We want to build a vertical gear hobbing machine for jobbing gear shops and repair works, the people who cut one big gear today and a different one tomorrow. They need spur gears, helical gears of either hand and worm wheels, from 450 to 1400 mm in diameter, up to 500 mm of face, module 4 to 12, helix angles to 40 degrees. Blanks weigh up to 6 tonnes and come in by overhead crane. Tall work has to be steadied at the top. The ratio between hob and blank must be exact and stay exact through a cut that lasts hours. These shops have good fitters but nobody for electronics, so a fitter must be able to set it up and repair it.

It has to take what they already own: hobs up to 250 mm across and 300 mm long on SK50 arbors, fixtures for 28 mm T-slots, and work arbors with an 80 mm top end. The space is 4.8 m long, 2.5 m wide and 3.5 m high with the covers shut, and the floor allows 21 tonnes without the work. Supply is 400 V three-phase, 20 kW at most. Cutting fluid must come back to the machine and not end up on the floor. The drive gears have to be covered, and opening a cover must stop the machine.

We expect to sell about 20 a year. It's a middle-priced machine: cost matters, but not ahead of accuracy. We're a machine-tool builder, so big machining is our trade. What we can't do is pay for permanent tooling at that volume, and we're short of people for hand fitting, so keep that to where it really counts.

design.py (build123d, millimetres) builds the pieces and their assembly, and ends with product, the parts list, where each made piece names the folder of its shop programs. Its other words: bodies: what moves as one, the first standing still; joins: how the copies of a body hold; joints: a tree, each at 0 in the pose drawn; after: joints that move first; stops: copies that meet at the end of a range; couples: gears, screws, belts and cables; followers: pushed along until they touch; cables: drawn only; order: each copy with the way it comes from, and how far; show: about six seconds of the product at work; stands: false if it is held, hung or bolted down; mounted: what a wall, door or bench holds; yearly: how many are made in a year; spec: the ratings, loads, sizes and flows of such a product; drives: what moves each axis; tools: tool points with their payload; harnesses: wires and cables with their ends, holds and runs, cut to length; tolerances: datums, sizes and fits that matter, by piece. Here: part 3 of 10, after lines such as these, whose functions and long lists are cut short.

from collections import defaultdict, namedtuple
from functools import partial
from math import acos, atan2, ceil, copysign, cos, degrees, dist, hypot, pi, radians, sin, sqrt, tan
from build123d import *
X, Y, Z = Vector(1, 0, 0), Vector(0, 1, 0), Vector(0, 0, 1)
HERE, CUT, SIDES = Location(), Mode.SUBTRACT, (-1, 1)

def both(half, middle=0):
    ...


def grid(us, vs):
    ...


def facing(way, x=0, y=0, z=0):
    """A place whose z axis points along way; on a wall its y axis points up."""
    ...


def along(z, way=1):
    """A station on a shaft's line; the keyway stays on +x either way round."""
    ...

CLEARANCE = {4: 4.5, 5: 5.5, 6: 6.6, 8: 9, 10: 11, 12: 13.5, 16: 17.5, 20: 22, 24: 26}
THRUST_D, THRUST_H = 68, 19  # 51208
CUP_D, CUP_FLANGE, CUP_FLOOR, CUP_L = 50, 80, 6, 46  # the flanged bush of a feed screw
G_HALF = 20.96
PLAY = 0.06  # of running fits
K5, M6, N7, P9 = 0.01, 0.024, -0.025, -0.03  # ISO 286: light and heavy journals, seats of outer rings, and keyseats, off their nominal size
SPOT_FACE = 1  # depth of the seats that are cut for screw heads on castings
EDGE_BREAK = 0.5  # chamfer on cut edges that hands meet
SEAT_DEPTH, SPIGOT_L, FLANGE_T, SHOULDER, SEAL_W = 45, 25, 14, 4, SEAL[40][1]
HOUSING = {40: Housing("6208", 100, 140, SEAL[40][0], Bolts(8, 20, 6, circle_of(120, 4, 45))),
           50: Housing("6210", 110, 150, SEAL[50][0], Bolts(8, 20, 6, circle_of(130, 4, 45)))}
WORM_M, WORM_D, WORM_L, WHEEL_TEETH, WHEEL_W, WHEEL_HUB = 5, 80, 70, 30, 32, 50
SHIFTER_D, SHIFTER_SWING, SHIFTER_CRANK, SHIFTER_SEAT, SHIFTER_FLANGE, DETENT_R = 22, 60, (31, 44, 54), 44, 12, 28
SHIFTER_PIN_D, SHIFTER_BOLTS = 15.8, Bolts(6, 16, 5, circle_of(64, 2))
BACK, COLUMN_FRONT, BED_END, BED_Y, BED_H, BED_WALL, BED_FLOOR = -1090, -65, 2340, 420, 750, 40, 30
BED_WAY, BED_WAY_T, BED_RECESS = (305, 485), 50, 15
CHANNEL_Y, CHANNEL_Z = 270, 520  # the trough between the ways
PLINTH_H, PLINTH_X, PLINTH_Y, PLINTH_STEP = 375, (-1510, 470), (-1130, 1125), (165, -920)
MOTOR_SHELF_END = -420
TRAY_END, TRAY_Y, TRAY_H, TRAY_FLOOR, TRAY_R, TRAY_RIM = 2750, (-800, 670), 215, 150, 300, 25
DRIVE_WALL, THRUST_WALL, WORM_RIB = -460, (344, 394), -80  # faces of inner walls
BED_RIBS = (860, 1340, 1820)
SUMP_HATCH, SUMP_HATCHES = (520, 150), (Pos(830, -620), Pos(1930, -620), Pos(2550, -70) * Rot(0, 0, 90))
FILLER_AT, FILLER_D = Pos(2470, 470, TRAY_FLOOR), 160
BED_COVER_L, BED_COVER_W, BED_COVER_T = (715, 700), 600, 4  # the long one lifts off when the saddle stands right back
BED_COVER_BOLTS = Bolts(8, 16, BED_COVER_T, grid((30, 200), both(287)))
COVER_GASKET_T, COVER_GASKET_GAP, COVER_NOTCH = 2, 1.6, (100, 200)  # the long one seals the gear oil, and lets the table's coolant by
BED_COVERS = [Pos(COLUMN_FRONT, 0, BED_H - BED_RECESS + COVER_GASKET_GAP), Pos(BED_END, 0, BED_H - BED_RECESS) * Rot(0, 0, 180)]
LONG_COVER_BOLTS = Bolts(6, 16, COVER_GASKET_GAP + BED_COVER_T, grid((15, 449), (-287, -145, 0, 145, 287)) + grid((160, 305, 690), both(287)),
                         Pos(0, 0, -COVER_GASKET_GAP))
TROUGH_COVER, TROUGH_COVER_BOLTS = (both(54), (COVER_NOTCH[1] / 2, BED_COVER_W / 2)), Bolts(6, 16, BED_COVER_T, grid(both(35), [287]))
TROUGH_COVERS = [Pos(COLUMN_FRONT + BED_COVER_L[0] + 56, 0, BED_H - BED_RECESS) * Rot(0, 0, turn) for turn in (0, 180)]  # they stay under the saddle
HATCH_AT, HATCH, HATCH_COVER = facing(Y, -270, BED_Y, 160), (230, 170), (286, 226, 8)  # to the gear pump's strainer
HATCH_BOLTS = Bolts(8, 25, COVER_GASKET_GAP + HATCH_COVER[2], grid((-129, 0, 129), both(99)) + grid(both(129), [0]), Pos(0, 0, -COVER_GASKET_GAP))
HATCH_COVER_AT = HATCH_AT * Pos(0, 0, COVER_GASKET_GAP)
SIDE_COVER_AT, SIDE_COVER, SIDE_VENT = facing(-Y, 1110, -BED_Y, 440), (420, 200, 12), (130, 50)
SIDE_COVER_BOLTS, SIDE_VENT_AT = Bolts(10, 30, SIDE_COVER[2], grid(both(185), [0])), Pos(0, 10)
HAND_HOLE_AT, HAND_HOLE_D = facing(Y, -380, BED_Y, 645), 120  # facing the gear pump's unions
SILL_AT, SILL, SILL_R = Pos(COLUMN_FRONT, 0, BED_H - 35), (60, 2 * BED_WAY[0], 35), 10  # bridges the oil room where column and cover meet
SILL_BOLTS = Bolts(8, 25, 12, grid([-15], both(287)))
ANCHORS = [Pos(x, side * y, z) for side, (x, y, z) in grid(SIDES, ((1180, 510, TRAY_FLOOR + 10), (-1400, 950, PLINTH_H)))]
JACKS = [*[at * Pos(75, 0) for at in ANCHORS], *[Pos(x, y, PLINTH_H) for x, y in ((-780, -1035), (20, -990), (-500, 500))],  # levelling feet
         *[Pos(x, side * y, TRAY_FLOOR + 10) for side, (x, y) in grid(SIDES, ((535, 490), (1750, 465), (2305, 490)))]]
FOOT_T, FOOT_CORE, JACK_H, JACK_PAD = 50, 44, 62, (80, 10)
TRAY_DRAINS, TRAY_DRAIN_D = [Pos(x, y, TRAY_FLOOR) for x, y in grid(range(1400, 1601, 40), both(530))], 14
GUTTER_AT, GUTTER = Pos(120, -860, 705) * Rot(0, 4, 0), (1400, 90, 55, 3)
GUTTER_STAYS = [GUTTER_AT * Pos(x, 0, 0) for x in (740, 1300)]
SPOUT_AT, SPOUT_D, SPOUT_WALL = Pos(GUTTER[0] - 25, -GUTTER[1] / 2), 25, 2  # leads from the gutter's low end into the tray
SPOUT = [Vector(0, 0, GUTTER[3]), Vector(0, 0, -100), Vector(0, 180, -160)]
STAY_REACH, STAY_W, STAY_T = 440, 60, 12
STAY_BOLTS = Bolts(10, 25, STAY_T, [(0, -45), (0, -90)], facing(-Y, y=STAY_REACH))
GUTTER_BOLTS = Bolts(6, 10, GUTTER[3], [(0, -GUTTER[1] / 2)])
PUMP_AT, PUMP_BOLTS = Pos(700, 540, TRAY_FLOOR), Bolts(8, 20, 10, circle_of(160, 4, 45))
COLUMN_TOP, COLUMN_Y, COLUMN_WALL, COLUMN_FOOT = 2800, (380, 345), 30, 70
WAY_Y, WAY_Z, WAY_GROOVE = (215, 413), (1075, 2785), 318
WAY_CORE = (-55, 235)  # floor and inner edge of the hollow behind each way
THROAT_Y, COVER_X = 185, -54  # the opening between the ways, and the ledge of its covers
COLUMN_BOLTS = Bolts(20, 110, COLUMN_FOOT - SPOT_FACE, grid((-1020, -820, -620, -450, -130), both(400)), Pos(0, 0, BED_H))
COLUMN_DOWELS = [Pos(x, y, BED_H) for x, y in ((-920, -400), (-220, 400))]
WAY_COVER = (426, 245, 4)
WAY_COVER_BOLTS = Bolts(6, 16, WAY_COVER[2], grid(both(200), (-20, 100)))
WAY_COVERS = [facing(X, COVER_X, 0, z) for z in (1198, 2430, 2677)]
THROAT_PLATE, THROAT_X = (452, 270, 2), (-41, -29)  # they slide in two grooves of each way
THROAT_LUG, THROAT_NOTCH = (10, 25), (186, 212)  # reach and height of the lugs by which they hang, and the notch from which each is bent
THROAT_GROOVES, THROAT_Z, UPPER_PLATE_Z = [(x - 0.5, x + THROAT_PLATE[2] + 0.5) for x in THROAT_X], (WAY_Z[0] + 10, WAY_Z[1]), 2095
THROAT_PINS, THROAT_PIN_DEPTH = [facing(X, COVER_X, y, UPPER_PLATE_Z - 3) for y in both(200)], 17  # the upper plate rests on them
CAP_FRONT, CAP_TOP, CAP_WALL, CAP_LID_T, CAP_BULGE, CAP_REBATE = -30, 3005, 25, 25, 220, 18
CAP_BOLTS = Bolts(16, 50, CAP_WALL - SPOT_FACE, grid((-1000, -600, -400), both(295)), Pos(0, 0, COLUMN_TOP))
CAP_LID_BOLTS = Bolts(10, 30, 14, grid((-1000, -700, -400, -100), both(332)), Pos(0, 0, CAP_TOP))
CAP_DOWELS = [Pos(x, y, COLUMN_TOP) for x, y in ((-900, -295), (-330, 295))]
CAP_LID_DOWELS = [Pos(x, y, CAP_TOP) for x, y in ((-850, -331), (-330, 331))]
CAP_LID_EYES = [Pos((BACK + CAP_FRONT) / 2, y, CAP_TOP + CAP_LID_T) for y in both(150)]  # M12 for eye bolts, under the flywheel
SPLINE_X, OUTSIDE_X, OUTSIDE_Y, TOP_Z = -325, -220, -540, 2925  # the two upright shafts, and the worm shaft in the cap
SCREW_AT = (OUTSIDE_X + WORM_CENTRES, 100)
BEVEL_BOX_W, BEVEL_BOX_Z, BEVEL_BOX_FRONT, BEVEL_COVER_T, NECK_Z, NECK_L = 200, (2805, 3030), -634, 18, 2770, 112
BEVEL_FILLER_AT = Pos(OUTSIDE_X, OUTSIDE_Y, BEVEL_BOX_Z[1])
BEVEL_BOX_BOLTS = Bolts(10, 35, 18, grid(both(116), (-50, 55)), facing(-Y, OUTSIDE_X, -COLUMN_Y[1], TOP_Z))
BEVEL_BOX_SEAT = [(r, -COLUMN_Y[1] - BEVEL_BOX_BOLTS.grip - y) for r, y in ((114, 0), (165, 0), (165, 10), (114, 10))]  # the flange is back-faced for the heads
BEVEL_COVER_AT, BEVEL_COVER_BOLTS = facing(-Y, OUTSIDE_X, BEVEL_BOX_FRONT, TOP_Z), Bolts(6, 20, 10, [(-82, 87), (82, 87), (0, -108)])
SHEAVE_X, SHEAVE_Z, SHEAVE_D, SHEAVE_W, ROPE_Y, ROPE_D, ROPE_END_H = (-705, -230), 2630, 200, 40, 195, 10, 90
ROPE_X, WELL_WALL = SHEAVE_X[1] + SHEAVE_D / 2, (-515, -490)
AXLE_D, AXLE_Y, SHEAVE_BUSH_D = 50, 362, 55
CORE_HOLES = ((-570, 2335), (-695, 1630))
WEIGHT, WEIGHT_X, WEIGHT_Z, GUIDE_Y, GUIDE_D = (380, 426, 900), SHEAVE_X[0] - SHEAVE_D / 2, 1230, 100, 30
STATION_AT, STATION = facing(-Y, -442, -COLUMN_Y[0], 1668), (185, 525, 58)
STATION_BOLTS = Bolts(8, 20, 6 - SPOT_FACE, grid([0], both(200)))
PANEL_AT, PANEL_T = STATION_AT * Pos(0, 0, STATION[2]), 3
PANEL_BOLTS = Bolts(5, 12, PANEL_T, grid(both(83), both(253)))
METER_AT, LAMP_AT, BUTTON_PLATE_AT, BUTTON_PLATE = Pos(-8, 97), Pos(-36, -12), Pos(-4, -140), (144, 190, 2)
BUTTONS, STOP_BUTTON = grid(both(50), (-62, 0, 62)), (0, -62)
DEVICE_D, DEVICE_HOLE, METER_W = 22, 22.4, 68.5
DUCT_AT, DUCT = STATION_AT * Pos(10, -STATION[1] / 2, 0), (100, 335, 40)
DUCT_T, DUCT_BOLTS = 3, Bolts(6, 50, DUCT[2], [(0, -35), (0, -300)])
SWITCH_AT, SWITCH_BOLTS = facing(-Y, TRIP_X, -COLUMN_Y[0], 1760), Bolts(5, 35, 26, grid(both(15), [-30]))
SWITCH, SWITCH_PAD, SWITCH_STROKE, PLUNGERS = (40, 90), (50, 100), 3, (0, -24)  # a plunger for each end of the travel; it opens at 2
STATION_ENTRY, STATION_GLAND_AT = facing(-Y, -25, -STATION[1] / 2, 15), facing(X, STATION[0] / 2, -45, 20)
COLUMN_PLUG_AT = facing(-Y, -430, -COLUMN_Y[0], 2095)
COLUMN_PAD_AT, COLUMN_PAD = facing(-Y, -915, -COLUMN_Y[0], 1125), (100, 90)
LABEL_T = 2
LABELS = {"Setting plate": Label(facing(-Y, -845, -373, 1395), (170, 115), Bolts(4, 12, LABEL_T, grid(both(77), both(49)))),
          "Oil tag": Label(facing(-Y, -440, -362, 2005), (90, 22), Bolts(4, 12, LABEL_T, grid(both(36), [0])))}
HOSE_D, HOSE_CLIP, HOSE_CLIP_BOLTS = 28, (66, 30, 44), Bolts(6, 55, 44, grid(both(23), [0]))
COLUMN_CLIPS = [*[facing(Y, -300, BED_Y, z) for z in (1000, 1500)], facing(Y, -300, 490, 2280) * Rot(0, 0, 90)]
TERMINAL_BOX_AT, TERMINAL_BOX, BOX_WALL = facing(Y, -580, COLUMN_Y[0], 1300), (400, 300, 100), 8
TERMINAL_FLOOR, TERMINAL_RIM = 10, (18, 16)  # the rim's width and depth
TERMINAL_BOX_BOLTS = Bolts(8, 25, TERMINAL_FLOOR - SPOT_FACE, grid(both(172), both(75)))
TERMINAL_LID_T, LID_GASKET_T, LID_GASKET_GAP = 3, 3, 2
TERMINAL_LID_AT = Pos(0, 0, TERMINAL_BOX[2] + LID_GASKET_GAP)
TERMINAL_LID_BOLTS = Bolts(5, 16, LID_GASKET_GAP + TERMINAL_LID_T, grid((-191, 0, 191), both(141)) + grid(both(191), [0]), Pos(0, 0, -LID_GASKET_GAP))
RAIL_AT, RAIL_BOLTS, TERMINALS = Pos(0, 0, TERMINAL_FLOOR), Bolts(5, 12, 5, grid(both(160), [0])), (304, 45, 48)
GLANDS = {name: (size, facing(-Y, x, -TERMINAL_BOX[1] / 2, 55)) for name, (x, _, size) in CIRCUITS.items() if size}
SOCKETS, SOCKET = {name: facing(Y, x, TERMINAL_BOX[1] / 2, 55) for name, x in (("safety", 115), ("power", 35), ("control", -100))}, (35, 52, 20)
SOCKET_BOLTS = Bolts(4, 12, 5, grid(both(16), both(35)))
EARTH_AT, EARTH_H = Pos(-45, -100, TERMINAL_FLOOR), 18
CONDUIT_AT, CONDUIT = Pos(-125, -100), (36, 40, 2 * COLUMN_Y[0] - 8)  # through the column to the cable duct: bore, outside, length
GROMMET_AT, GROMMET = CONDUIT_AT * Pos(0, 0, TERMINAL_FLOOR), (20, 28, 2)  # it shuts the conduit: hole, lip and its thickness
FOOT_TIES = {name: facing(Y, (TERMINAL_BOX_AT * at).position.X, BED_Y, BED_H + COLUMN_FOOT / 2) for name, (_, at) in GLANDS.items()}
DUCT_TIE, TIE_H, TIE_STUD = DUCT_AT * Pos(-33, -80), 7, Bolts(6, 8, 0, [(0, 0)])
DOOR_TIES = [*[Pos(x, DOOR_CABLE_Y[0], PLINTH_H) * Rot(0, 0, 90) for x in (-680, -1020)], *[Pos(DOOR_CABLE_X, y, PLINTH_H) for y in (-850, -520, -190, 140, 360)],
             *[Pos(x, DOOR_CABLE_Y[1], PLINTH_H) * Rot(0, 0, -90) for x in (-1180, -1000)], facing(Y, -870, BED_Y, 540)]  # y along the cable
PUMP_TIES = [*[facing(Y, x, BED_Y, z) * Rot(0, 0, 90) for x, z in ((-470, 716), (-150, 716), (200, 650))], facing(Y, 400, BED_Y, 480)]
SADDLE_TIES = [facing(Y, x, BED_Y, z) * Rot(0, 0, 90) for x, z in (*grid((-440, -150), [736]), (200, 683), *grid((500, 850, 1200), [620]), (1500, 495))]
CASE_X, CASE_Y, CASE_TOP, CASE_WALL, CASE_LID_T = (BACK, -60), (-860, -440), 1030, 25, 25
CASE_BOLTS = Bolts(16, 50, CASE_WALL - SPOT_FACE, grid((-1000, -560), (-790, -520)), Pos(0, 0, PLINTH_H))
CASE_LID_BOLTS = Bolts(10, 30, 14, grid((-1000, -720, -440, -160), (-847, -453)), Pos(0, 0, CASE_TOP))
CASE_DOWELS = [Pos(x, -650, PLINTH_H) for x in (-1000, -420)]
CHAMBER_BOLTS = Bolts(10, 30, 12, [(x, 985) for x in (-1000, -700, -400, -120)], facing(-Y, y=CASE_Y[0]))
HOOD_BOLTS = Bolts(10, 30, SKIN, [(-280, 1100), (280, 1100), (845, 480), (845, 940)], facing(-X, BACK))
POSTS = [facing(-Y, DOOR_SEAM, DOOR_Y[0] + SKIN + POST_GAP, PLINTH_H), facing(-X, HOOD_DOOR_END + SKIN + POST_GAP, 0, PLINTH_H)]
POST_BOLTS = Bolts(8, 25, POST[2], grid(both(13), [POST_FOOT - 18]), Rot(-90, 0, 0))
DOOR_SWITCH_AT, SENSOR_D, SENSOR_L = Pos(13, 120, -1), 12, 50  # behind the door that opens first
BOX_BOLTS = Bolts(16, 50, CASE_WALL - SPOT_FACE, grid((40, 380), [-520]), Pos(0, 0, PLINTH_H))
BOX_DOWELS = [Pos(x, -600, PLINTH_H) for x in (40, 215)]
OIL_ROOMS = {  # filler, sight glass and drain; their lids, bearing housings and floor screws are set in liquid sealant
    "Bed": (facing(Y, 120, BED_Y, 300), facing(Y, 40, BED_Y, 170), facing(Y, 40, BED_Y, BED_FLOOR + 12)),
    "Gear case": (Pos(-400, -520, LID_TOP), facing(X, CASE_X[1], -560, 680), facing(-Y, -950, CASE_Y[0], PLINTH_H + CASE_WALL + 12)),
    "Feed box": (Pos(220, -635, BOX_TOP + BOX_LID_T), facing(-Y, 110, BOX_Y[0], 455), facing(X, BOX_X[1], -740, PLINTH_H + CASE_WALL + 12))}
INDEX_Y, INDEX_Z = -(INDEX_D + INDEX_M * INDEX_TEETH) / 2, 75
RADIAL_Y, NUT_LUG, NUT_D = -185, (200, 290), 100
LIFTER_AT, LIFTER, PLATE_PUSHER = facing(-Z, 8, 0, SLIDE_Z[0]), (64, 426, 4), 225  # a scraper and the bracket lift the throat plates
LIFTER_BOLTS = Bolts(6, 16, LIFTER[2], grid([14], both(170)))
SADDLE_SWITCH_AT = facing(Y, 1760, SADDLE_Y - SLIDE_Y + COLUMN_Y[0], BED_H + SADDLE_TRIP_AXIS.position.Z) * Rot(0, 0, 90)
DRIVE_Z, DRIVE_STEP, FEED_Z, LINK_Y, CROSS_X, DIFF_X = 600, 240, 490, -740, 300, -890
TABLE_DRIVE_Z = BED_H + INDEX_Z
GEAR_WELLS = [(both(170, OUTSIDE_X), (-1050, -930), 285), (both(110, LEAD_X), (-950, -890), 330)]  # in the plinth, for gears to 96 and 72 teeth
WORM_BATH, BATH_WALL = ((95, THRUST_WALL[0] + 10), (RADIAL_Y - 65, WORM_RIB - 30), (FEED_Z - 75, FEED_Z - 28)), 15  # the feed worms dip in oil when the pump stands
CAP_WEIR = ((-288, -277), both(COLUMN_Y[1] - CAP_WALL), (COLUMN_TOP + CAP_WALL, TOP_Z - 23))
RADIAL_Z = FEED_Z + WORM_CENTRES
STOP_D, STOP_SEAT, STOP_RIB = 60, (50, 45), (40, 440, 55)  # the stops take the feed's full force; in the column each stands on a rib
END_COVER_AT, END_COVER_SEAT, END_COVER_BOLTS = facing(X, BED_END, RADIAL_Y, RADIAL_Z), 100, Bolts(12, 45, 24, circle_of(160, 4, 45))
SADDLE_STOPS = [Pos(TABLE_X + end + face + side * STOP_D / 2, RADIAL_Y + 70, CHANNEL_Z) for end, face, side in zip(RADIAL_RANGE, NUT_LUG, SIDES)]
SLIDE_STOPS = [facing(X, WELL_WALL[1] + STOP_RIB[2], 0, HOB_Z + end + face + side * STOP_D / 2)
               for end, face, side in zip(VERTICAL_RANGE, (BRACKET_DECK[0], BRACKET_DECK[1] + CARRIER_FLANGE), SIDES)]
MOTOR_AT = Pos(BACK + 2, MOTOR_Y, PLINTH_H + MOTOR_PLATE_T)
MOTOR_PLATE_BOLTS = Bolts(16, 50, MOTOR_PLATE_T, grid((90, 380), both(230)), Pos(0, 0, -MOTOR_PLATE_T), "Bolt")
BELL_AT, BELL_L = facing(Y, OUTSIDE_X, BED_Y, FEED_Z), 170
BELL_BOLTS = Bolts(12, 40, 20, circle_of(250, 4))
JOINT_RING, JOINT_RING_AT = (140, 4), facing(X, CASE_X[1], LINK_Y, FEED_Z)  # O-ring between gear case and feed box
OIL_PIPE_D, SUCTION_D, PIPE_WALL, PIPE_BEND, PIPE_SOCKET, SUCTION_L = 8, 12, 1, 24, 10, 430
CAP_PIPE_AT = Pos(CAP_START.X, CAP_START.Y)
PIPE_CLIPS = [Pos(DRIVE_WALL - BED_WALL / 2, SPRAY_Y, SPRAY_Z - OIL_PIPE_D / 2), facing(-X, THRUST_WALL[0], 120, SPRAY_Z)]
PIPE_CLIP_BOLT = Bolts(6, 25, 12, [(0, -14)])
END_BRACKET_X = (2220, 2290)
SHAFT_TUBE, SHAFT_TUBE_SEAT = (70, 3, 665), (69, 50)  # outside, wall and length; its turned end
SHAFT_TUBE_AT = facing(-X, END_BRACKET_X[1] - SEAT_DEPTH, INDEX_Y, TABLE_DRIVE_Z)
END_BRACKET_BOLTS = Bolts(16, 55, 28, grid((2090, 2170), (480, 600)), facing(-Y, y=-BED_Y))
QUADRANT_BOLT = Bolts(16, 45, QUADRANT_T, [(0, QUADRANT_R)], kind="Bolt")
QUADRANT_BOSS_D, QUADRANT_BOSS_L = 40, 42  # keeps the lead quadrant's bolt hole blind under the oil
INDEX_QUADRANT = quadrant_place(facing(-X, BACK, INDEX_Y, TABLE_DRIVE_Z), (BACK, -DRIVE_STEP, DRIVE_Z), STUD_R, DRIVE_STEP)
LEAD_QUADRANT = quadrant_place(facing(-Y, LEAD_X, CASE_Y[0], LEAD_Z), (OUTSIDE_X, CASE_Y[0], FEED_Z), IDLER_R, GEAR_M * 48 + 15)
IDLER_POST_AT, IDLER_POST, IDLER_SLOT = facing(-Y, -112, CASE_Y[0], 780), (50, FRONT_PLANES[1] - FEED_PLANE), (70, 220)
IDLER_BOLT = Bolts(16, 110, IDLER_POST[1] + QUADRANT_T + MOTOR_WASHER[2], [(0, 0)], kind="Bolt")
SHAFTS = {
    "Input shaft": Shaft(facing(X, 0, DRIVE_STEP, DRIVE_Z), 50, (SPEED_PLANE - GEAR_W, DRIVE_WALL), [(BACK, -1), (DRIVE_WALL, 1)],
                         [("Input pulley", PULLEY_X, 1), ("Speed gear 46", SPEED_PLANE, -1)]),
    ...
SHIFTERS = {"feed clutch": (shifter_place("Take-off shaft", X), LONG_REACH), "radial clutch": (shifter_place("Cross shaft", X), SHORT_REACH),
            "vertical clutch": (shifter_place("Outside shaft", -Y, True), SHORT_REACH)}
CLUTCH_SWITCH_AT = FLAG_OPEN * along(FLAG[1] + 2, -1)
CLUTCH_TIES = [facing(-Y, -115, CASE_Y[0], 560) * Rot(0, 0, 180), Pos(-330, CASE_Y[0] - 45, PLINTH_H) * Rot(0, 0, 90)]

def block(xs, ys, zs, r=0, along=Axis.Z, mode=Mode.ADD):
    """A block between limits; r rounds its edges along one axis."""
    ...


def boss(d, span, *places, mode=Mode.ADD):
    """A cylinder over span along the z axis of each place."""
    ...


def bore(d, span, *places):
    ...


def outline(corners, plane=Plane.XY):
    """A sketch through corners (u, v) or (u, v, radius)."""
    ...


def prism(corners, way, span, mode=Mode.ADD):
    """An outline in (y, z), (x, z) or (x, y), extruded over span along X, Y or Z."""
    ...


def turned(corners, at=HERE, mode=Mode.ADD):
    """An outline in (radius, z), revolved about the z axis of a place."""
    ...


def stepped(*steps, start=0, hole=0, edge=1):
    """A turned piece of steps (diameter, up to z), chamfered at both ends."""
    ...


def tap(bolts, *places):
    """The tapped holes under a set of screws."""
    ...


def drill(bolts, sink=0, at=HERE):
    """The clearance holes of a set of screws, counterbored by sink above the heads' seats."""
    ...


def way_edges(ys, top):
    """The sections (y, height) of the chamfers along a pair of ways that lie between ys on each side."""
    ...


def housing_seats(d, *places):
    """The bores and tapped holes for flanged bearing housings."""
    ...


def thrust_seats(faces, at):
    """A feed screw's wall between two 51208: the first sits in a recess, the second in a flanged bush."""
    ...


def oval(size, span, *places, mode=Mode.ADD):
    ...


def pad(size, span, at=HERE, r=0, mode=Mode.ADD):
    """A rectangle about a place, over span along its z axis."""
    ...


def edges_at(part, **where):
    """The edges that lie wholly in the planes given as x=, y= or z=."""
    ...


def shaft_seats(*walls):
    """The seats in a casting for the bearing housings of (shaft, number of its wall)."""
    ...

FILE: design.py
# ---------------------------------------------------------------- bed
def make_bed():
    inner, deck = BED_Y - BED_WALL, BED_H - BED_RECESS
    (left, right), (front, rear), (step_x, step_y) = PLINTH_X, PLINTH_Y, PLINTH_STEP
    screw, near, far = SHAFTS["Radial screw"].line, TRAY_Y[0] + TRAY_RIM, TRAY_Y[1] - TRAY_RIM
    tray_end = [(TRAY_END - TRAY_RIM, y, TRAY_R - TRAY_RIM) for y in (near, far)]
    with BuildPart() as bed:
        # coolant tray, plinth, body and ways
        prism([(right - 100, TRAY_Y[0]), *[(TRAY_END, y, TRAY_R) for y in TRAY_Y], (right - 100, TRAY_Y[1], 100)], Z, (0, TRAY_H))
        prism([(right, near), *tray_end, (right - 75, far, 75), (right - 75, 0)], Z, (TRAY_FLOOR, TRAY_H), CUT)
        prism([(left, front, 70), (step_x, front, 90), (step_x, step_y, 20), (right, step_y, 100), (right, BED_Y),
               (MOTOR_SHELF_END, BED_Y), (MOTOR_SHELF_END, rear, 70), (left, rear, 70)], Z, (0, PLINTH_H))
        fillet([e for e in edges_at(bed, z=PLINTH_H) if e.center().Y < BED_Y - 1 or e.center().Y > BED_Y + 1], 12)
        block((BACK, BED_END), both(BED_Y), (0, BED_H))
        fillet(edges_at(bed, x=BED_END).filter_by(Axis.Z), 30)
        block((COLUMN_FRONT + 10, BED_END), both(BED_WAY[1]), (BED_H - BED_WAY_T, BED_H))
        block((COLUMN_FRONT, BED_END), both(BED_WAY[0]), (deck, BED_H), mode=CUT)
        for corners in way_edges(BED_WAY, BED_H):
            prism(corners, X, (COLUMN_FRONT, BED_END), CUT)
        # rooms of the drive, of the bevels and of the radial worm
        for xs in ((BACK + BED_WALL, DRIVE_WALL - BED_WALL), (DRIVE_WALL, THRUST_WALL[0])):
            block(xs, both(inner), (BED_FLOOR, deck - 25), 20, mode=CUT)
            block(xs, both(350 if xs[1] < 0 else CHANNEL_Y), (BED_FLOOR, BED_H), 20, mode=CUT)
        block((DRIVE_WALL - BED_WALL, DRIVE_WALL), both(120), (BED_FLOOR, 200), mode=CUT)  # both rooms share one oil sump
        pad((BED_WALL, 70), (0, BED_H), PIPE_CLIPS[0], mode=CUT)
        block((CROSS_X - 90, THRUST_WALL[0]), (WORM_RIB - 30, WORM_RIB), (BED_FLOOR, FEED_Z + 70))
        block((THRUST_WALL[0], THRUST_WALL[0] + 30), (WORM_RIB, WORM_RIB + 110), (FEED_Z - 75, BED_H), mode=CUT)
        for ys in ((-inner, WORM_RIB - 30), (WORM_RIB, inner)):
            block((THRUST_WALL[0] - 20, THRUST_WALL[0] + 10), ys, (FEED_Z - 75, FEED_Z + 55), mode=CUT)
        xs, ys, zs = WORM_BATH
        block((xs[0] - BATH_WALL, xs[1]), (ys[0] - BATH_WALL, ys[1] + BATH_WALL), (zs[0] - BATH_WALL, zs[1]))
        block(xs, ys, zs, mode=CUT)
        for side in SIDES:
            block(both(SILL[0] / 2 + 15, COLUMN_FRONT), (side * CHANNEL_Y, side * inner), (SILL_AT.position.Z - 30, deck - 25))
        pad(SILL, (0, SILL[2]), SILL_AT, SILL_R, CUT)
        # trough of the radial screw, and the sump under it and under the tray
        block((THRUST_WALL[1], BED_END - BED_WALL), both(CHANNEL_Y), (CHANNEL_Z, BED_H), 20, mode=CUT)
        ribs = (THRUST_WALL[1] - 12, *BED_RIBS, BED_END - BED_WALL + 12)
        for a, b in zip(ribs, ribs[1:]):
            y, z, roof = CHANNEL_Y + 25, CHANNEL_Z - 25, deck - 30
            side = [(inner, BED_FLOOR), (inner, roof, 12), (y, roof, 12), (y, z)]
            prism(side + [(-u, *rest) for u, *rest in side[::-1]], X, (a + 12, b - 12), CUT)
            oval((260, 160), (z, CHANNEL_Z), Pos((a + b) / 2, 90), mode=CUT)
        prism([(right + 25, near), *tray_end, (right - 75, far, 75), (right - 75, BED_Y), (BED_END, BED_Y), (BED_END, -BED_Y), (right + 25, -BED_Y)],
              Z, (BED_FLOOR, TRAY_FLOOR - 22), CUT)
        for x in (*BED_RIBS, BED_END - BED_WALL):
            block(both(90, x - 200), both(BED_Y), (BED_FLOOR, TRAY_FLOOR - 40), mode=CUT)
        oval(SUMP_HATCH, (BED_FLOOR, TRAY_FLOOR), *SUMP_HATCHES, mode=CUT)
        bore(110, (-30, 0), PUMP_AT)
        bore(FILLER_D, (-30, 0), FILLER_AT)
        bore(TRAY_DRAIN_D, (-30, 0), *TRAY_DRAINS)
        # the plinth is ribbed and open below
        for xs, ys in [*grid(((left + 30, -1110), (-1085, -620), (-595, step_x - 30)), ((front + 30, -820), (-795, -BED_Y))),
                       *grid(((left + 30, -1110), (-1085, MOTOR_SHELF_END - 30)), ((BED_Y, 760), (785, rear - 30))),
                       ((left + 30, BACK), both(BED_Y - 25)), ((step_x - 5, right - 30), (step_y + 30, -BED_Y))]:
            block(xs, ys, (0, PLINTH_H - 35), 70, mode=CUT)
        for (x0, x1), (y0, y1), floor in GEAR_WELLS:
            block((x0 - 20, x1 + 20), (y0 - 20, y1 + 20), (floor - 25, PLINTH_H), 30)
            block((x0, x1), (y0, y1), (floor, PLINTH_H), 10, mode=CUT)
        for at in JACKS:
            boss(JACK_PAD[0] + 30, (-at.position.Z, 0), at)
        for at, jack in zip(ANCHORS, JACKS):
            top = at.position.Z
            oval((160, 85), (0, top), Pos((at.position.X + jack.position.X) / 2, at.position.Y))
            bore(CLEARANCE[24], (-FOOT_T, 0), at)
            bore(FOOT_CORE, (-top, -FOOT_T), at)
        for x, y, top in (at.position for at in JACKS):
            for d, span in ((JACK_PAD[0] + 6, (0, JACK_PAD[1] + 2)), (24, (0, JACK_H)), (FOOT_CORE, (JACK_H, top))):
                bore(d, span, Pos(x, y))
        # holes for lifting bars, and the openings in the walls
        bore(100, both(BED_Y), facing(Y, 1900, 0, 270))
        bore(100, (inner, BED_Y), SHAFTS["Cross shaft"].line)
        bore(52, (-BED_Y, -inner), SHAFTS["Cross shaft"].line)
        pad(HATCH, (-BED_WALL, 0), HATCH_AT, 20, CUT)
        bore(HAND_HOLE_D, (-BED_WALL, 0), HAND_HOLE_AT)
        oval(SIDE_VENT, (-BED_WALL, 0), SIDE_COVER_AT * SIDE_VENT_AT, mode=CUT)
        pad(SWITCH_PAD, (BED_Y - SADDLE_SWITCH_AT.position.Y, 0), SADDLE_SWITCH_AT, 8)
        # bores and tapped holes
        shaft_seats(*grid(("Input shaft", "Main shaft", "Differential shaft"), (0, 1)), ("Lead shaft", 1), ("Feed shaft", 1), ("Cross shaft", 1))
        housing_seats(40, *[SHAFTS[name].line * along(-BED_Y, -1) for name in ("Lead shaft", "Feed shaft")])
        thrust_seats([CROSS_X - x for x in THRUST_WALL[::-1]], screw)
        block((THRUST_WALL[0], THRUST_WALL[0] + CUP_FLOOR), both(CUP_FLANGE / 2 + 12, RADIAL_Y), (RADIAL_Z - CUP_FLANGE, BED_H), mode=CUT)
        bore(END_COVER_SEAT, (-BED_WALL, 0), END_COVER_AT)
        boss(90, (-STOP_SEAT[1] - 1, 0), *SADDLE_STOPS)
        bore(STOP_SEAT[0], (-STOP_SEAT[1] - 1, 0), *SADDLE_STOPS)
        bore(G_HALF, (-BED_WALL, 0), *OIL_ROOMS["Bed"])
        bore(16, (-25, 0), *CASE_DOWELS, *BOX_DOWELS, *COLUMN_DOWELS)
        for bolts, *places in ((COLUMN_BOLTS,), (CASE_BOLTS,), (BOX_BOLTS,), (END_BRACKET_BOLTS,), (BED_COVER_BOLTS, BED_COVERS[1]), (BELL_BOLTS, BELL_AT),
                               (MOTOR_PLATE_BOLTS, MOTOR_AT), (STAY_BOLTS, *GUTTER_STAYS), (END_COVER_BOLTS, END_COVER_AT), (PUMP_BOLTS, PUMP_AT),
                               (POST_BOLTS, *POSTS), (PIPE_CLIP_BOLT, *PIPE_CLIPS), (SWITCH_BOLTS, SADDLE_SWITCH_AT), (LONG_COVER_BOLTS, BED_COVERS[0]),
                               (HATCH_BOLTS, HATCH_COVER_AT), (TROUGH_COVER_BOLTS, *TROUGH_COVERS), (SIDE_COVER_BOLTS, SIDE_COVER_AT),
                               (SILL_BOLTS, SILL_AT), (TIE_STUD, *DOOR_TIES, *PUMP_TIES, *SADDLE_TIES, CLUTCH_TIES[1])):
            tap(bolts, *places)
    return bed.part


def make_bed_cover():
    with BuildPart() as cover:
        block((0, BED_COVER_L[1]), both(BED_COVER_W / 2), (0, BED_COVER_T), 5)
        drill(BED_COVER_BOLTS)
    return cover.part


def make_long_bed_cover():
    with BuildPart() as cover:
        block((0, BED_COVER_L[0]), both(BED_COVER_W / 2), (0, BED_COVER_T), 5)
        pad((2 * COVER_NOTCH[0], COVER_NOTCH[1]), (0, BED_COVER_T), Pos(BED_COVER_L[0], 0), 30, CUT)
        drill(LONG_COVER_BOLTS)
    return cover.part


def make_cover_gasket():
    span, (near, far) = (0, COVER_GASKET_T), [x - COLUMN_FRONT for x in THRUST_WALL]
    with BuildPart() as gasket:
        block((0, BED_COVER_L[0]), both(BED_COVER_W / 2), span, 5)
        for xs in ((SILL[0] / 2, near), (far, 2 * BED_COVER_L[0])):
            block(xs, both(CHANNEL_Y), span, 20, mode=CUT)
        drill(LONG_COVER_BOLTS)
    return gasket.part


def make_trough_cover():
    with BuildPart() as cover:
        block(*TROUGH_COVER, (0, BED_COVER_T), 5)
        drill(TROUGH_COVER_BOLTS)
    return cover.part


def make_side_cover():
    with BuildPart() as cover:
        pad(SIDE_COVER, (0, SIDE_COVER[2]), r=15)
        oval(SIDE_VENT, (0, SIDE_COVER[2]), SIDE_VENT_AT, mode=CUT)
        drill(SIDE_COVER_BOLTS)
    return cover.part


def make_hatch_cover():
    with BuildPart() as cover:
        pad(HATCH_COVER, (0, HATCH_COVER[2]), r=14)
        drill(HATCH_BOLTS)
    return cover.part


def make_hatch_gasket():
    with BuildPart() as gasket:
        pad(HATCH_COVER, (0, COVER_GASKET_T), r=14)
        pad(HATCH, (0, COVER_GASKET_T), r=20, mode=CUT)
        drill(HATCH_BOLTS)
    return gasket.part


def make_sill_bar():  # set in liquid sealant, as is the column on it
    step = SILL[2] - BED_RECESS
    with BuildPart() as sill:
        pad([size - PLAY for size in SILL], (0, SILL[2]), r=SILL_R)
        block((0, SILL[0]), both(SILL[1]), (step, SILL[2]), mode=CUT)
        drill(SILL_BOLTS, SILL[2])
        bore(LONG_COVER_BOLTS.d, (-step, 0), *[SILL_AT.inverse() * BED_COVERS[0] * seat for seat in LONG_COVER_BOLTS.seats])
    return sill.part


def make_sump_lid():
    length, width = SUMP_HATCH
    with BuildPart() as lid:
        oval((length + 30, width + 30), (0, 12))
        fillet(edges_at(lid, z=12), 6)
        oval((length - 3, width - 3), (-10, 0))
        oval((length - 27, width - 27), (-10, 0), mode=CUT)
    return lid.part


def make_filler_lid():
    with BuildPart() as lid:
        stepped((FILLER_D - 3, 0), (FILLER_D + 30, 12), start=-10, edge=4)
    return lid.part


def make_screw_end_cover():
    with BuildPart() as cover:
        turned([(0, -35), (END_COVER_SEAT / 2, -35), (END_COVER_SEAT / 2, 0), (115, 0), (115, 40, 18), (0, 40)])
        bore(50 + PLAY, (-35, 15))
        drill(END_COVER_BOLTS, 20)
    return cover.part


def make_saddle_stop():
    with BuildPart() as stop:
        stepped((STOP_SEAT[0] + 0.06, 0), (STOP_D, 25), start=-STOP_SEAT[1])
    return stop.part


def make_slide_stop():
    with BuildPart() as stop:
        stepped((STOP_SEAT[0] + 0.06, 0), (STOP_D, 30), start=-STOP_SEAT[1])
    return stop.part


def make_end_bracket():
    y, z, foot = INDEX_Y, TABLE_DRIVE_Z, 450
    axis = facing(X, 0, y, z)
    with BuildPart() as bracket:
        prism([(-BED_Y, foot), (y - 55, foot, 170), (y - 55, z), (y + 55, z), (y + 55, 630, 70), (-BED_Y, 630)], X, END_BRACKET_X)
        boss(156, END_BRACKET_X, axis)
        boss(104, (0, SHAFT_TUBE_SEAT[1]), SHAFT_TUBE_AT)
        block((2055, END_BRACKET_X[1]), (-BED_Y - END_BRACKET_BOLTS.grip - SPOT_FACE, -BED_Y), (foot, 630))
        housing_seats(40, axis * along(END_BRACKET_X[1]))
        bore(SHAFT_TUBE_SEAT[0], (0, SHAFT_TUBE_SEAT[1]), SHAFT_TUBE_AT)
        drill(END_BRACKET_BOLTS, SPOT_FACE)
    return bracket.part


def make_shaft_tube():
    """Covers the table's drive shaft, and runs into the worm housing as the saddle goes back."""
    d, wall, length = SHAFT_TUBE
    with BuildPart() as tube:
        stepped((SHAFT_TUBE_SEAT[0] + 0.06, SHAFT_TUBE_SEAT[1]), (d, length), hole=d - 2 * wall)
    return tube.part


def make_drip_gutter():
    length, width, high, t = GUTTER
    with BuildPart() as gutter:
        prism([(0, high), (0, 0, 2 * t), (-width, 0, 2 * t), (-width, high), (t - width, high), (t - width, t, t), (-t, t, t), (-t, high)], X, (0, length))
        for stay in GUTTER_STAYS:
            drill(GUTTER_BOLTS, at=GUTTER_AT.inverse() * stay)
        bore(SPOUT_D + 0.2, (0, t), SPOUT_AT)
    return gutter.part

def make_gutter_end():
    _, width, high, t = GUTTER
    with BuildPart() as end:
        prism([(0, high), (0, 0, 2 * t), (-width, 0, 2 * t), (-width, high)], Z, (0, t))
    return end.part


def make_gutter_spout():
    return bent_pipe(SPOUT_D, SPOUT_WALL, SPOUT, 2 * SPOUT_D)


def make_gutter_stay():
    y, t = STAY_REACH, STAY_T
    with BuildPart() as stay:
        prism([(-80, 0), (y, 0, 2.5 * t), (y, -110), (y - t, -110), (y - t, -t, 1.5 * t), (-80, -t)], X, both(STAY_W / 2))
        drill(STAY_BOLTS)
        tap(GUTTER_BOLTS)
    return stay.part


# ---------------------------------------------------------------- column
def make_column():
    (low, high), wall, floor = COLUMN_Y, COLUMN_WALL, BED_H + 40
    axles = [facing(Y, x, 0, SHEAVE_Z) for x in SHEAVE_X]
    with BuildPart() as column:
        prism([(-low, BED_H), (low, BED_H), (high, COLUMN_TOP), (-high, COLUMN_TOP)], X, (BACK, COLUMN_FRONT))
        fillet([e for e in edges_at(column, x=BACK) if e.length > 2 * low], 15)
        block((BACK, COLUMN_FRONT), both(BED_Y), (BED_H, BED_H + COLUMN_FOOT), 20)
        # ways, with the apron that runs out under them
        prism([(COLUMN_FRONT, WAY_Z[0] - 110), (-30, WAY_Z[0]), (0, WAY_Z[0]), (0, WAY_Z[1]), (COLUMN_FRONT, WAY_Z[1])], Y, both(WAY_Y[1]))
        block((COLUMN_FRONT, COVER_X), both(WAY_Y[0]), (WAY_Z[1], COLUMN_TOP))
        block((COVER_X, 0), both(WAY_Y[0]), WAY_Z, mode=CUT)
        for corners in way_edges(WAY_Y, 0):
            prism([corner[::-1] for corner in corners], Z, WAY_Z, CUT)
        for side in SIDES:
            block((-8, 0), both(10, side * WAY_GROOVE), WAY_Z, mode=CUT)
        for xs in THROAT_GROOVES:
            block(xs, both(THROAT_PLATE[0] / 2 + 0.5), THROAT_Z, mode=CUT)
        bore(6, (-THROAT_PIN_DEPTH, 0), *THROAT_PINS)
        # pads for the button station, its duct, the limit switch and the plates
        pad(STATION, (-35, 0), STATION_AT, 8)
        pad(DUCT, (-30, 0), DUCT_AT * Pos(0, -DUCT[1] / 2))
        pad(SWITCH_PAD, (-30, 0), SWITCH_AT, 8)
        pad(TERMINAL_BOX, (-30, 0), TERMINAL_BOX_AT, 8)
        boss(40, (-30, 0), COLUMN_PLUG_AT)
        pad(COLUMN_PAD, (-20, 0), COLUMN_PAD_AT, 15)
        for at, size, bolts in LABELS.values():
            pad(size, (-15, 0), at, 4)
            tap(bolts, at)
        for at in COLUMN_CLIPS:
            oval((90, 40), (high - at.position.Y, 0), at)
        # the counterweight's well and the room of the shafts
        for xs in ((BACK + wall, WELL_WALL[0]), (WELL_WALL[1], COLUMN_FRONT - wall)):
            side = [(low - wall, floor), (high - wall, COLUMN_TOP - 90), (270, COLUMN_TOP - 45), (270, COLUMN_TOP)]
            prism(side + [(-y, z) for y, z in side[::-1]], X, xs, CUT)
        behind_way = [(WAY_CORE[1], WAY_Z[0] + 20), (low - wall - 8, WAY_Z[0] + 20), (high - wall - 2, WAY_Z[1] - wall), (WAY_CORE[1], WAY_Z[1] - wall)]
        for side in SIDES:
            prism([(side * y, z, 20) for y, z in behind_way], X, (COLUMN_FRONT - wall, WAY_CORE[0]), CUT)
        block((COLUMN_FRONT - wall, 0), both(THROAT_Y), (WAY_Z[0] + 30, COLUMN_TOP), mode=CUT)
        oval((320, 240), WELL_WALL, *[facing(X, z=z) for z in (1150, 1900)], mode=CUT)
        oval((2 * ROPE_Y + 60, 60), WELL_WALL, facing(X, z=SHEAVE_Z + SHEAVE_D / 2), mode=CUT)
        for at in SLIDE_STOPS:
            pad(STOP_RIB, (-STOP_RIB[2], 0), at, 15)
        boss(80, (-STOP_RIB[2], 0), *SLIDE_STOPS)
        bore(STOP_SEAT[0], (-STOP_SEAT[1] - 5, 0), *SLIDE_STOPS)
        bore(G_HALF, (-60, 0), COLUMN_PLUG_AT)
        for side, (d, axle) in grid(SIDES, list(zip((80, 105), axles))):
            boss(d, (side * (ROPE_Y + SHEAVE_W / 2 + 0.5), side * AXLE_Y), axle)
        bore(AXLE_D, both(AXLE_Y), *axles)
        bore(80, both(low), *[facing(Y, x, 0, z) for x, z in CORE_HOLES])
        bore(GUIDE_D, (BED_H + 10, floor), *[Pos(WEIGHT_X, y) for y in both(GUIDE_Y)])
        bore(CLEARANCE[24], (BED_H, floor), CAP_PIPE_AT)  # oil drains round the pipe
        shaft_seats(("Spline shaft", 0))
        drill(COLUMN_BOLTS, SPOT_FACE)
        bore(16, (0, COLUMN_FOOT), *COLUMN_DOWELS)
        bore(16, (-25, 0), *CAP_DOWELS)
        bore(CONDUIT[0], (-2 * low, 0), TERMINAL_BOX_AT * CONDUIT_AT)
        bore(CONDUIT[1] + 0.5, (-CONDUIT[2], 0), TERMINAL_BOX_AT * CONDUIT_AT)
        bore(8, (-28, 0), TERMINAL_BOX_AT * EARTH_AT)
        for bolts, *places in ((CAP_BOLTS,), (HOOD_BOLTS,), (WAY_COVER_BOLTS, *WAY_COVERS), (STATION_BOLTS, STATION_AT), (DUCT_BOLTS, DUCT_AT),
                               (SWITCH_BOLTS, SWITCH_AT), (HOSE_CLIP_BOLTS, *COLUMN_CLIPS), (TERMINAL_BOX_BOLTS, TERMINAL_BOX_AT),
                               (TIE_STUD, DUCT_TIE, *FOOT_TIES.values())):
            tap(bolts, *places)
    return column.part


def make_way_cover():
    with BuildPart() as cover:
        pad(WAY_COVER, (0, WAY_COVER[2]), r=2)
        drill(WAY_COVER_BOLTS)
    return cover.part


def make_throat_plate():
    """Slides in the grooves of the ways; it hangs by the two upper lugs, which stand on edge, and lifts the next plate with the lower two."""
    (_, high, t), (reach, tall), (notch, root) = THROAT_PLATE, THROAT_LUG, THROAT_NOTCH
    lug = [(root, 0), (root - 2 * t, 0, 2 * t), (root - 2 * t, reach), (root - t, reach), (root - t, t, t), (root, t)]
    with BuildPart() as plate:
        pad(THROAT_PLATE, (0, t), Pos(0, high / 2), 2)
        for side, (way, edge) in grid(SIDES, list(zip(SIDES, (0, high)))):
            foot = edge - way * tall
            block((side * notch, side * root), (edge, foot), (0, t), mode=CUT)
            block((side * notch, side * (root + t)), (foot, foot - way * t), (0, t), mode=CUT)  # bend relief
            prism([(side * x, z if way > 0 else t - z, *r) for x, z, *r in lug], Y, sorted((edge, foot)))
    return plate.part


def make_upper_throat_plate():
    with BuildPart() as plate:
        pad(THROAT_PLATE, (0, THROAT_PLATE[2]), Pos(0, THROAT_PLATE[1] / 2), 2)
    return plate.part


def make_plate_lifter():
    with BuildPart() as lifter:
        pad(LIFTER, (0, LIFTER[2]), r=1)
        drill(LIFTER_BOLTS)
    return lifter.part


def make_conduit():
    return make_ring(*CONDUIT)


def cap_plan(span, inset=0, mode=Mode.ADD):
    with BuildSketch(Plane.XY.offset(span[0])) as plan:
        with Locations(((BACK + CAP_FRONT) / 2, 0)):
            RectangleRounded(CAP_FRONT - BACK - 2 * inset, 2 * (COLUMN_Y[1] - inset), 15)
        with Locations(SCREW_AT):
            Circle(CAP_BULGE / 2 - inset)
        fillet(plan.vertices().filter_by(lambda v: abs(v.X - CAP_FRONT + inset) < 0.01 and abs(v.Y - SCREW_AT[1]) < CAP_BULGE / 2), 20)
        with Locations(*grid([CAP_FRONT], both(COLUMN_Y[1]))):
            RectangleRounded(2 * CAP_REBATE, 2 * CAP_REBATE, 6, mode=CUT)
    extrude(plan.sketch, span[1] - span[0], mode=mode)


def make_column_cap():
    with BuildPart() as cap:
        cap_plan((COLUMN_TOP, CAP_TOP))
        cap_plan((COLUMN_TOP + CAP_WALL, CAP_TOP), CAP_WALL, CUT)
        block(*CAP_WEIR)
        thrust_seats((COLUMN_TOP, TOP_Z - WHEEL_HUB / 2 - THRUST_H), Pos(SCREW_AT))
        pad((65, 70), (0, 6), facing(X, CAP_FRONT, -215, COLUMN_TOP + 35))
        bore(70, (COLUMN_TOP, TOP_Z), Pos(SPLINE_X, 0))
        bore(GUIDE_D + 0.2, (COLUMN_TOP, COLUMN_TOP + 18), *[Pos(WEIGHT_X, y) for y in both(GUIDE_Y)])
        bore(CLEARANCE[OIL_PIPE_D], (COLUMN_TOP, TOP_Z), CAP_PIPE_AT)
        shaft_seats(("Top shaft", 0), ("Top shaft", 1))
        bore(16, (0, CAP_WALL), *CAP_DOWELS)
        bore(8, (-18, 0), *CAP_LID_DOWELS)
        drill(CAP_BOLTS, SPOT_FACE)
        tap(CAP_LID_BOLTS)
        tap(BEVEL_BOX_BOLTS)
    return cap.part


def make_cap_lid():
    with BuildPart() as lid:
        cap_plan((CAP_TOP, CAP_TOP + CAP_LID_T))
        fillet(edges_at(lid, z=CAP_TOP + CAP_LID_T), 10)
        shaft_seats(("Spline shaft", 1))
        bore(12, (-21, 0), *CAP_LID_EYES)
        bore(8, (0, CAP_LID_T), *CAP_LID_DOWELS)
        drill(CAP_LID_BOLTS, 12)
    return lid.part


def bevel_box_corners(inset=0):
    (left, right), (low, top) = both(BEVEL_BOX_W / 2 - inset, OUTSIDE_X), (BEVEL_BOX_Z[0] + 1.4 * inset, BEVEL_BOX_Z[1] - inset)
    return [(left, low, 92 - 2 * inset), (right, low, 92 - 2 * inset), (right, top, 22 + inset), (left, top, 22 + inset)]


def make_bevel_box():
    wall, neck, rear = -COLUMN_Y[1], Pos(OUTSIDE_X, OUTSIDE_Y), OUTSIDE_Y + BEVEL_BOX_W / 2
    trunk, throat = facing(-Y, OUTSIDE_X, wall, TOP_Z - 12) * Rot(0, 0, 90), (196, 170)
    with BuildPart() as box:
        prism(bevel_box_corners(), Y, (BEVEL_BOX_FRONT, rear))
        fillet(edges_at(box, y=rear), 18)
        oval(throat, (0, wall - rear + 20), trunk)
        block(both(132, OUTSIDE_X), (wall - BEVEL_BOX_BOLTS.grip - SPOT_FACE, wall), both(75, TOP_Z), 16, Axis.Y)
        turned(BEVEL_BOX_SEAT, facing(Y, OUTSIDE_X, 0, TOP_Z), CUT)
        boss(150, (NECK_Z, TOP_Z - 50), neck)
        prism(bevel_box_corners(16), Y, (BEVEL_BOX_FRONT, rear - 20), CUT)
        oval([size - 26 for size in throat], (0, wall - rear + 20), trunk, mode=CUT)
        bore(HOUSING[40].spigot - 8, (NECK_Z, TOP_Z), neck)
        bore(G_HALF, (-20, 0), BEVEL_FILLER_AT)
        shaft_seats(("Outside shaft", 0))
        drill(BEVEL_BOX_BOLTS)
        tap(BEVEL_COVER_BOLTS, BEVEL_COVER_AT)
    return box.part


def make_bevel_box_cover():
    face = BEVEL_COVER_T
    with BuildPart() as cover:
        extrude(outline([(x - OUTSIDE_X, z - TOP_Z, radius) for x, z, radius in bevel_box_corners()]), face, dir=Z, taper=2)
        fillet(edges_at(cover, z=face), 8)
        turned([(0, face + 12), (30.5, face + 12, 2), (31.5, face, 3), (38, face), (38, face - 1), (0, face - 1)])
        bore(40 + PLAY, (0, face + 4))
        drill(BEVEL_COVER_BOLTS, 10)
    return cover.part


def make_counterweight():
    with BuildPart() as weight:
        pad(WEIGHT, (0, WEIGHT[2]), r=30)
        for y in both(GUIDE_Y):
            bore(GUIDE_D + 1, (0, WEIGHT[2]), Pos(0, y))
        bore(16, (WEIGHT[2] - 35, WEIGHT[2]), *[Pos(0, y) for y in both(ROPE_Y)])
    return weight.part


def make_guide_rod():
    with BuildPart() as rod:
        stepped((GUIDE_D + 0.03, 30), (GUIDE_D, COLUMN_TOP - BED_H + 5))
    return rod.part


def make_sheave_axle():
    with BuildPart() as axle:
        stepped((AXLE_D - PLAY, AXLE_Y - 40), (AXLE_D + 0.05, AXLE_Y + 6), start=-AXLE_Y - 6)
        bore(16, (AXLE_Y - 24, AXLE_Y + 6))  # M16 for a puller
    return axle.part


def make_sheave():
    rim, floor, half = SHEAVE_D / 2 + 8, (SHEAVE_D - ROPE_D) / 2, SHEAVE_W / 2
    with BuildPart() as sheave:
        side = [((SHEAVE_BUSH_D + N7) / 2, half), (42, half), (47, 15), (rim, 15), (rim, 9), (floor, 4)]
        turned(side + [(r, -z) for r, z in side[::-1]])
    return sheave.part


def make_sheave_spacer():
    with BuildPart() as spacer:
        stepped((60, ROPE_Y - SHEAVE_W / 2 - 0.2), start=SHEAVE_W / 2 - ROPE_Y + 0.2, hole=AXLE_D + 1)
    return spacer.part


def make_button_station():
    width, high, deep = STATION
    with BuildPart() as box:
        pad(STATION, (0, deep), r=8)
        pad((width - 2 * BOX_WALL, high - 40), (STATION_BOLTS.grip + SPOT_FACE, deep), r=12, mode=CUT)
        bore(15, (-20, 0), STATION_ENTRY)
        bore(12, (-BOX_WALL, 0), STATION_GLAND_AT)
        drill(STATION_BOLTS, SPOT_FACE)
        tap(PANEL_BOLTS, Pos(0, 0, deep))
    return box.part


def make_station_panel():
    with BuildPart() as panel:
        pad(STATION, (0, PANEL_T), r=8)
        chamfer(panel.edges().filter_by(Plane.XY), EDGE_BREAK)
        pad((METER_W, METER_W), (0, PANEL_T), METER_AT, mode=CUT)  # cutout for a 72 meter
        bore(DEVICE_HOLE, (0, PANEL_T), LAMP_AT, *[BUTTON_PLATE_AT * Pos(at) for at in (*BUTTONS, STOP_BUTTON)])
        drill(PANEL_BOLTS)
    return panel.part


def make_button_plate():
    with BuildPart() as plate:
        pad(BUTTON_PLATE, (0, BUTTON_PLATE[2]), r=6)
        bore(DEVICE_HOLE, (0, BUTTON_PLATE[2]), *[Pos(at) for at in (*BUTTONS, STOP_BUTTON)])
    return plate.part


def make_label(name):
    _, size, bolts = LABELS[name]
    with BuildPart() as plate:
        pad(size, (0, LABEL_T), r=4)
        drill(bolts)
    return plate.part


def make_cable_duct():
    half, length, deep, t = DUCT[0] / 2, DUCT[1], DUCT[2], DUCT_T
    with BuildPart() as duct:
        prism([(half, 0), (half, deep, 2 * t), (-half, deep, 2 * t), (-half, 0), (t - half, 0), (t - half, deep - t, t), (half - t, deep - t, t), (half - t, 0)],
              Y, (-length, 0))
        drill(DUCT_BOLTS)
    return duct.part


def make_duct_spacer():
    with BuildPart() as spacer:
        stepped((14, DUCT[2] - DUCT_T), hole=CLEARANCE[6], edge=0.5)
    return spacer.part


def make_terminal_box():
    width, high, deep = TERMINAL_BOX
    with BuildPart() as box:
        pad(TERMINAL_BOX, (0, deep), r=12)
        pad((width - 2 * BOX_WALL, high - 2 * BOX_WALL), (TERMINAL_FLOOR, deep - TERMINAL_RIM[1]), r=30, mode=CUT)
        pad((width - 2 * TERMINAL_RIM[0], high - 2 * TERMINAL_RIM[0]), (TERMINAL_FLOOR, deep), r=20, mode=CUT)
        for size, at in GLANDS.values():
            bore(size, (-BOX_WALL, 0), at)
        for at in SOCKETS.values():
            pad([size + 2 for size in SOCKET], (-BOX_WALL, 0), at, 5, CUT)
        bore(GROMMET[0], (-deep, 0), GROMMET_AT)
        bore(CLEARANCE[8], (-deep, 0), EARTH_AT)
        tap(SOCKET_BOLTS, *SOCKETS.values())
        drill(TERMINAL_BOX_BOLTS, SPOT_FACE)
        tap(TERMINAL_LID_BOLTS, TERMINAL_LID_AT)
        bore(RAIL_BOLTS.d, (0, deep), *RAIL_BOLTS.seats)
    return box.part


def make_terminal_lid():
    with BuildPart() as lid:
        pad(TERMINAL_BOX, (0, TERMINAL_LID_T), r=12)
        chamfer(lid.edges().filter_by(Plane.XY), EDGE_BREAK)
        drill(TERMINAL_LID_BOLTS)
    return lid.part


def make_terminal_gasket():  # closed-cell NBR
    with BuildPart() as gasket:
        pad(TERMINAL_BOX, (0, LID_GASKET_T), r=12)
        pad([size - 2 * TERMINAL_RIM[0] for size in TERMINAL_BOX], (0, LID_GASKET_T), r=20, mode=CUT)
        drill(TERMINAL_LID_BOLTS)
    return gasket.part


# ---------------------------------------------------------------- gear case, feed box, hood and doors
def shifter_seat(clutch):
    at, reach = SHIFTERS[clutch]
    bore(SHIFTER_SEAT, (SHIFTER_CRANK[1], reach), at)
    tap(SHIFTER_BOLTS, at * Pos(0, 0, reach))


def make_gear_case():
    (left, right), (front, rear), wall = CASE_X, CASE_Y, CASE_WALL
    with BuildPart() as case:
        block(CASE_X, CASE_Y, (PLINTH_H, CASE_TOP))
        fillet(edges_at(case, x=right, y=rear), 70)
        block((left + wall, right - wall), (front + wall, rear - wall), (PLINTH_H + wall, CASE_TOP), 35, mode=CUT)
        boss(QUADRANT_BOSS_D, (-QUADRANT_BOSS_L, 0), LEAD_QUADRANT * QUADRANT_BOLT.seats[0])
        bore(G_HALF, (-wall, 0), *OIL_ROOMS["Gear case"][1:])
        bore(16, (0, wall), *CASE_DOWELS)
        for z, out in SHAFTS["Stub shaft"].walls:
            block((OUTSIDE_X - 75, right - wall), (OUTSIDE_Y - 75, rear - wall), (z, z - out * wall))
        shaft_seats(*grid(("Index shaft", "Take-off shaft", "Stub shaft"), (0, 1)), ("Lead shaft", 0), ("Feed shaft", 0))
        bore(44, (rear - wall, rear), SHAFTS["Lead shaft"].line, SHAFTS["Feed shaft"].line)
        bore(HOUSING[40].seal, (rear - SEAL_W, rear), SHAFTS["Lead shaft"].line, SHAFTS["Feed shaft"].line)
        bore(HOUSING[40].flange + 0.1, (-wall - 10, 0), JOINT_RING_AT)
        bore(JOINT_RING[0] + 10.5, (-0.8 * JOINT_RING[1], 0), JOINT_RING_AT)
        shifter_seat("feed clutch")
        bore(SENSOR_D, (-SENSOR_L, 0), CLUTCH_SWITCH_AT)
        tap(TIE_STUD, CLUTCH_TIES[0])
        drill(CASE_BOLTS, SPOT_FACE)
        tap(QUADRANT_BOLT, INDEX_QUADRANT, LEAD_QUADRANT)
        tap(IDLER_BOLT, IDLER_POST_AT)
        for bolts in (CASE_LID_BOLTS, CHAMBER_BOLTS, HOOD_BOLTS):
            tap(bolts)
    return case.part
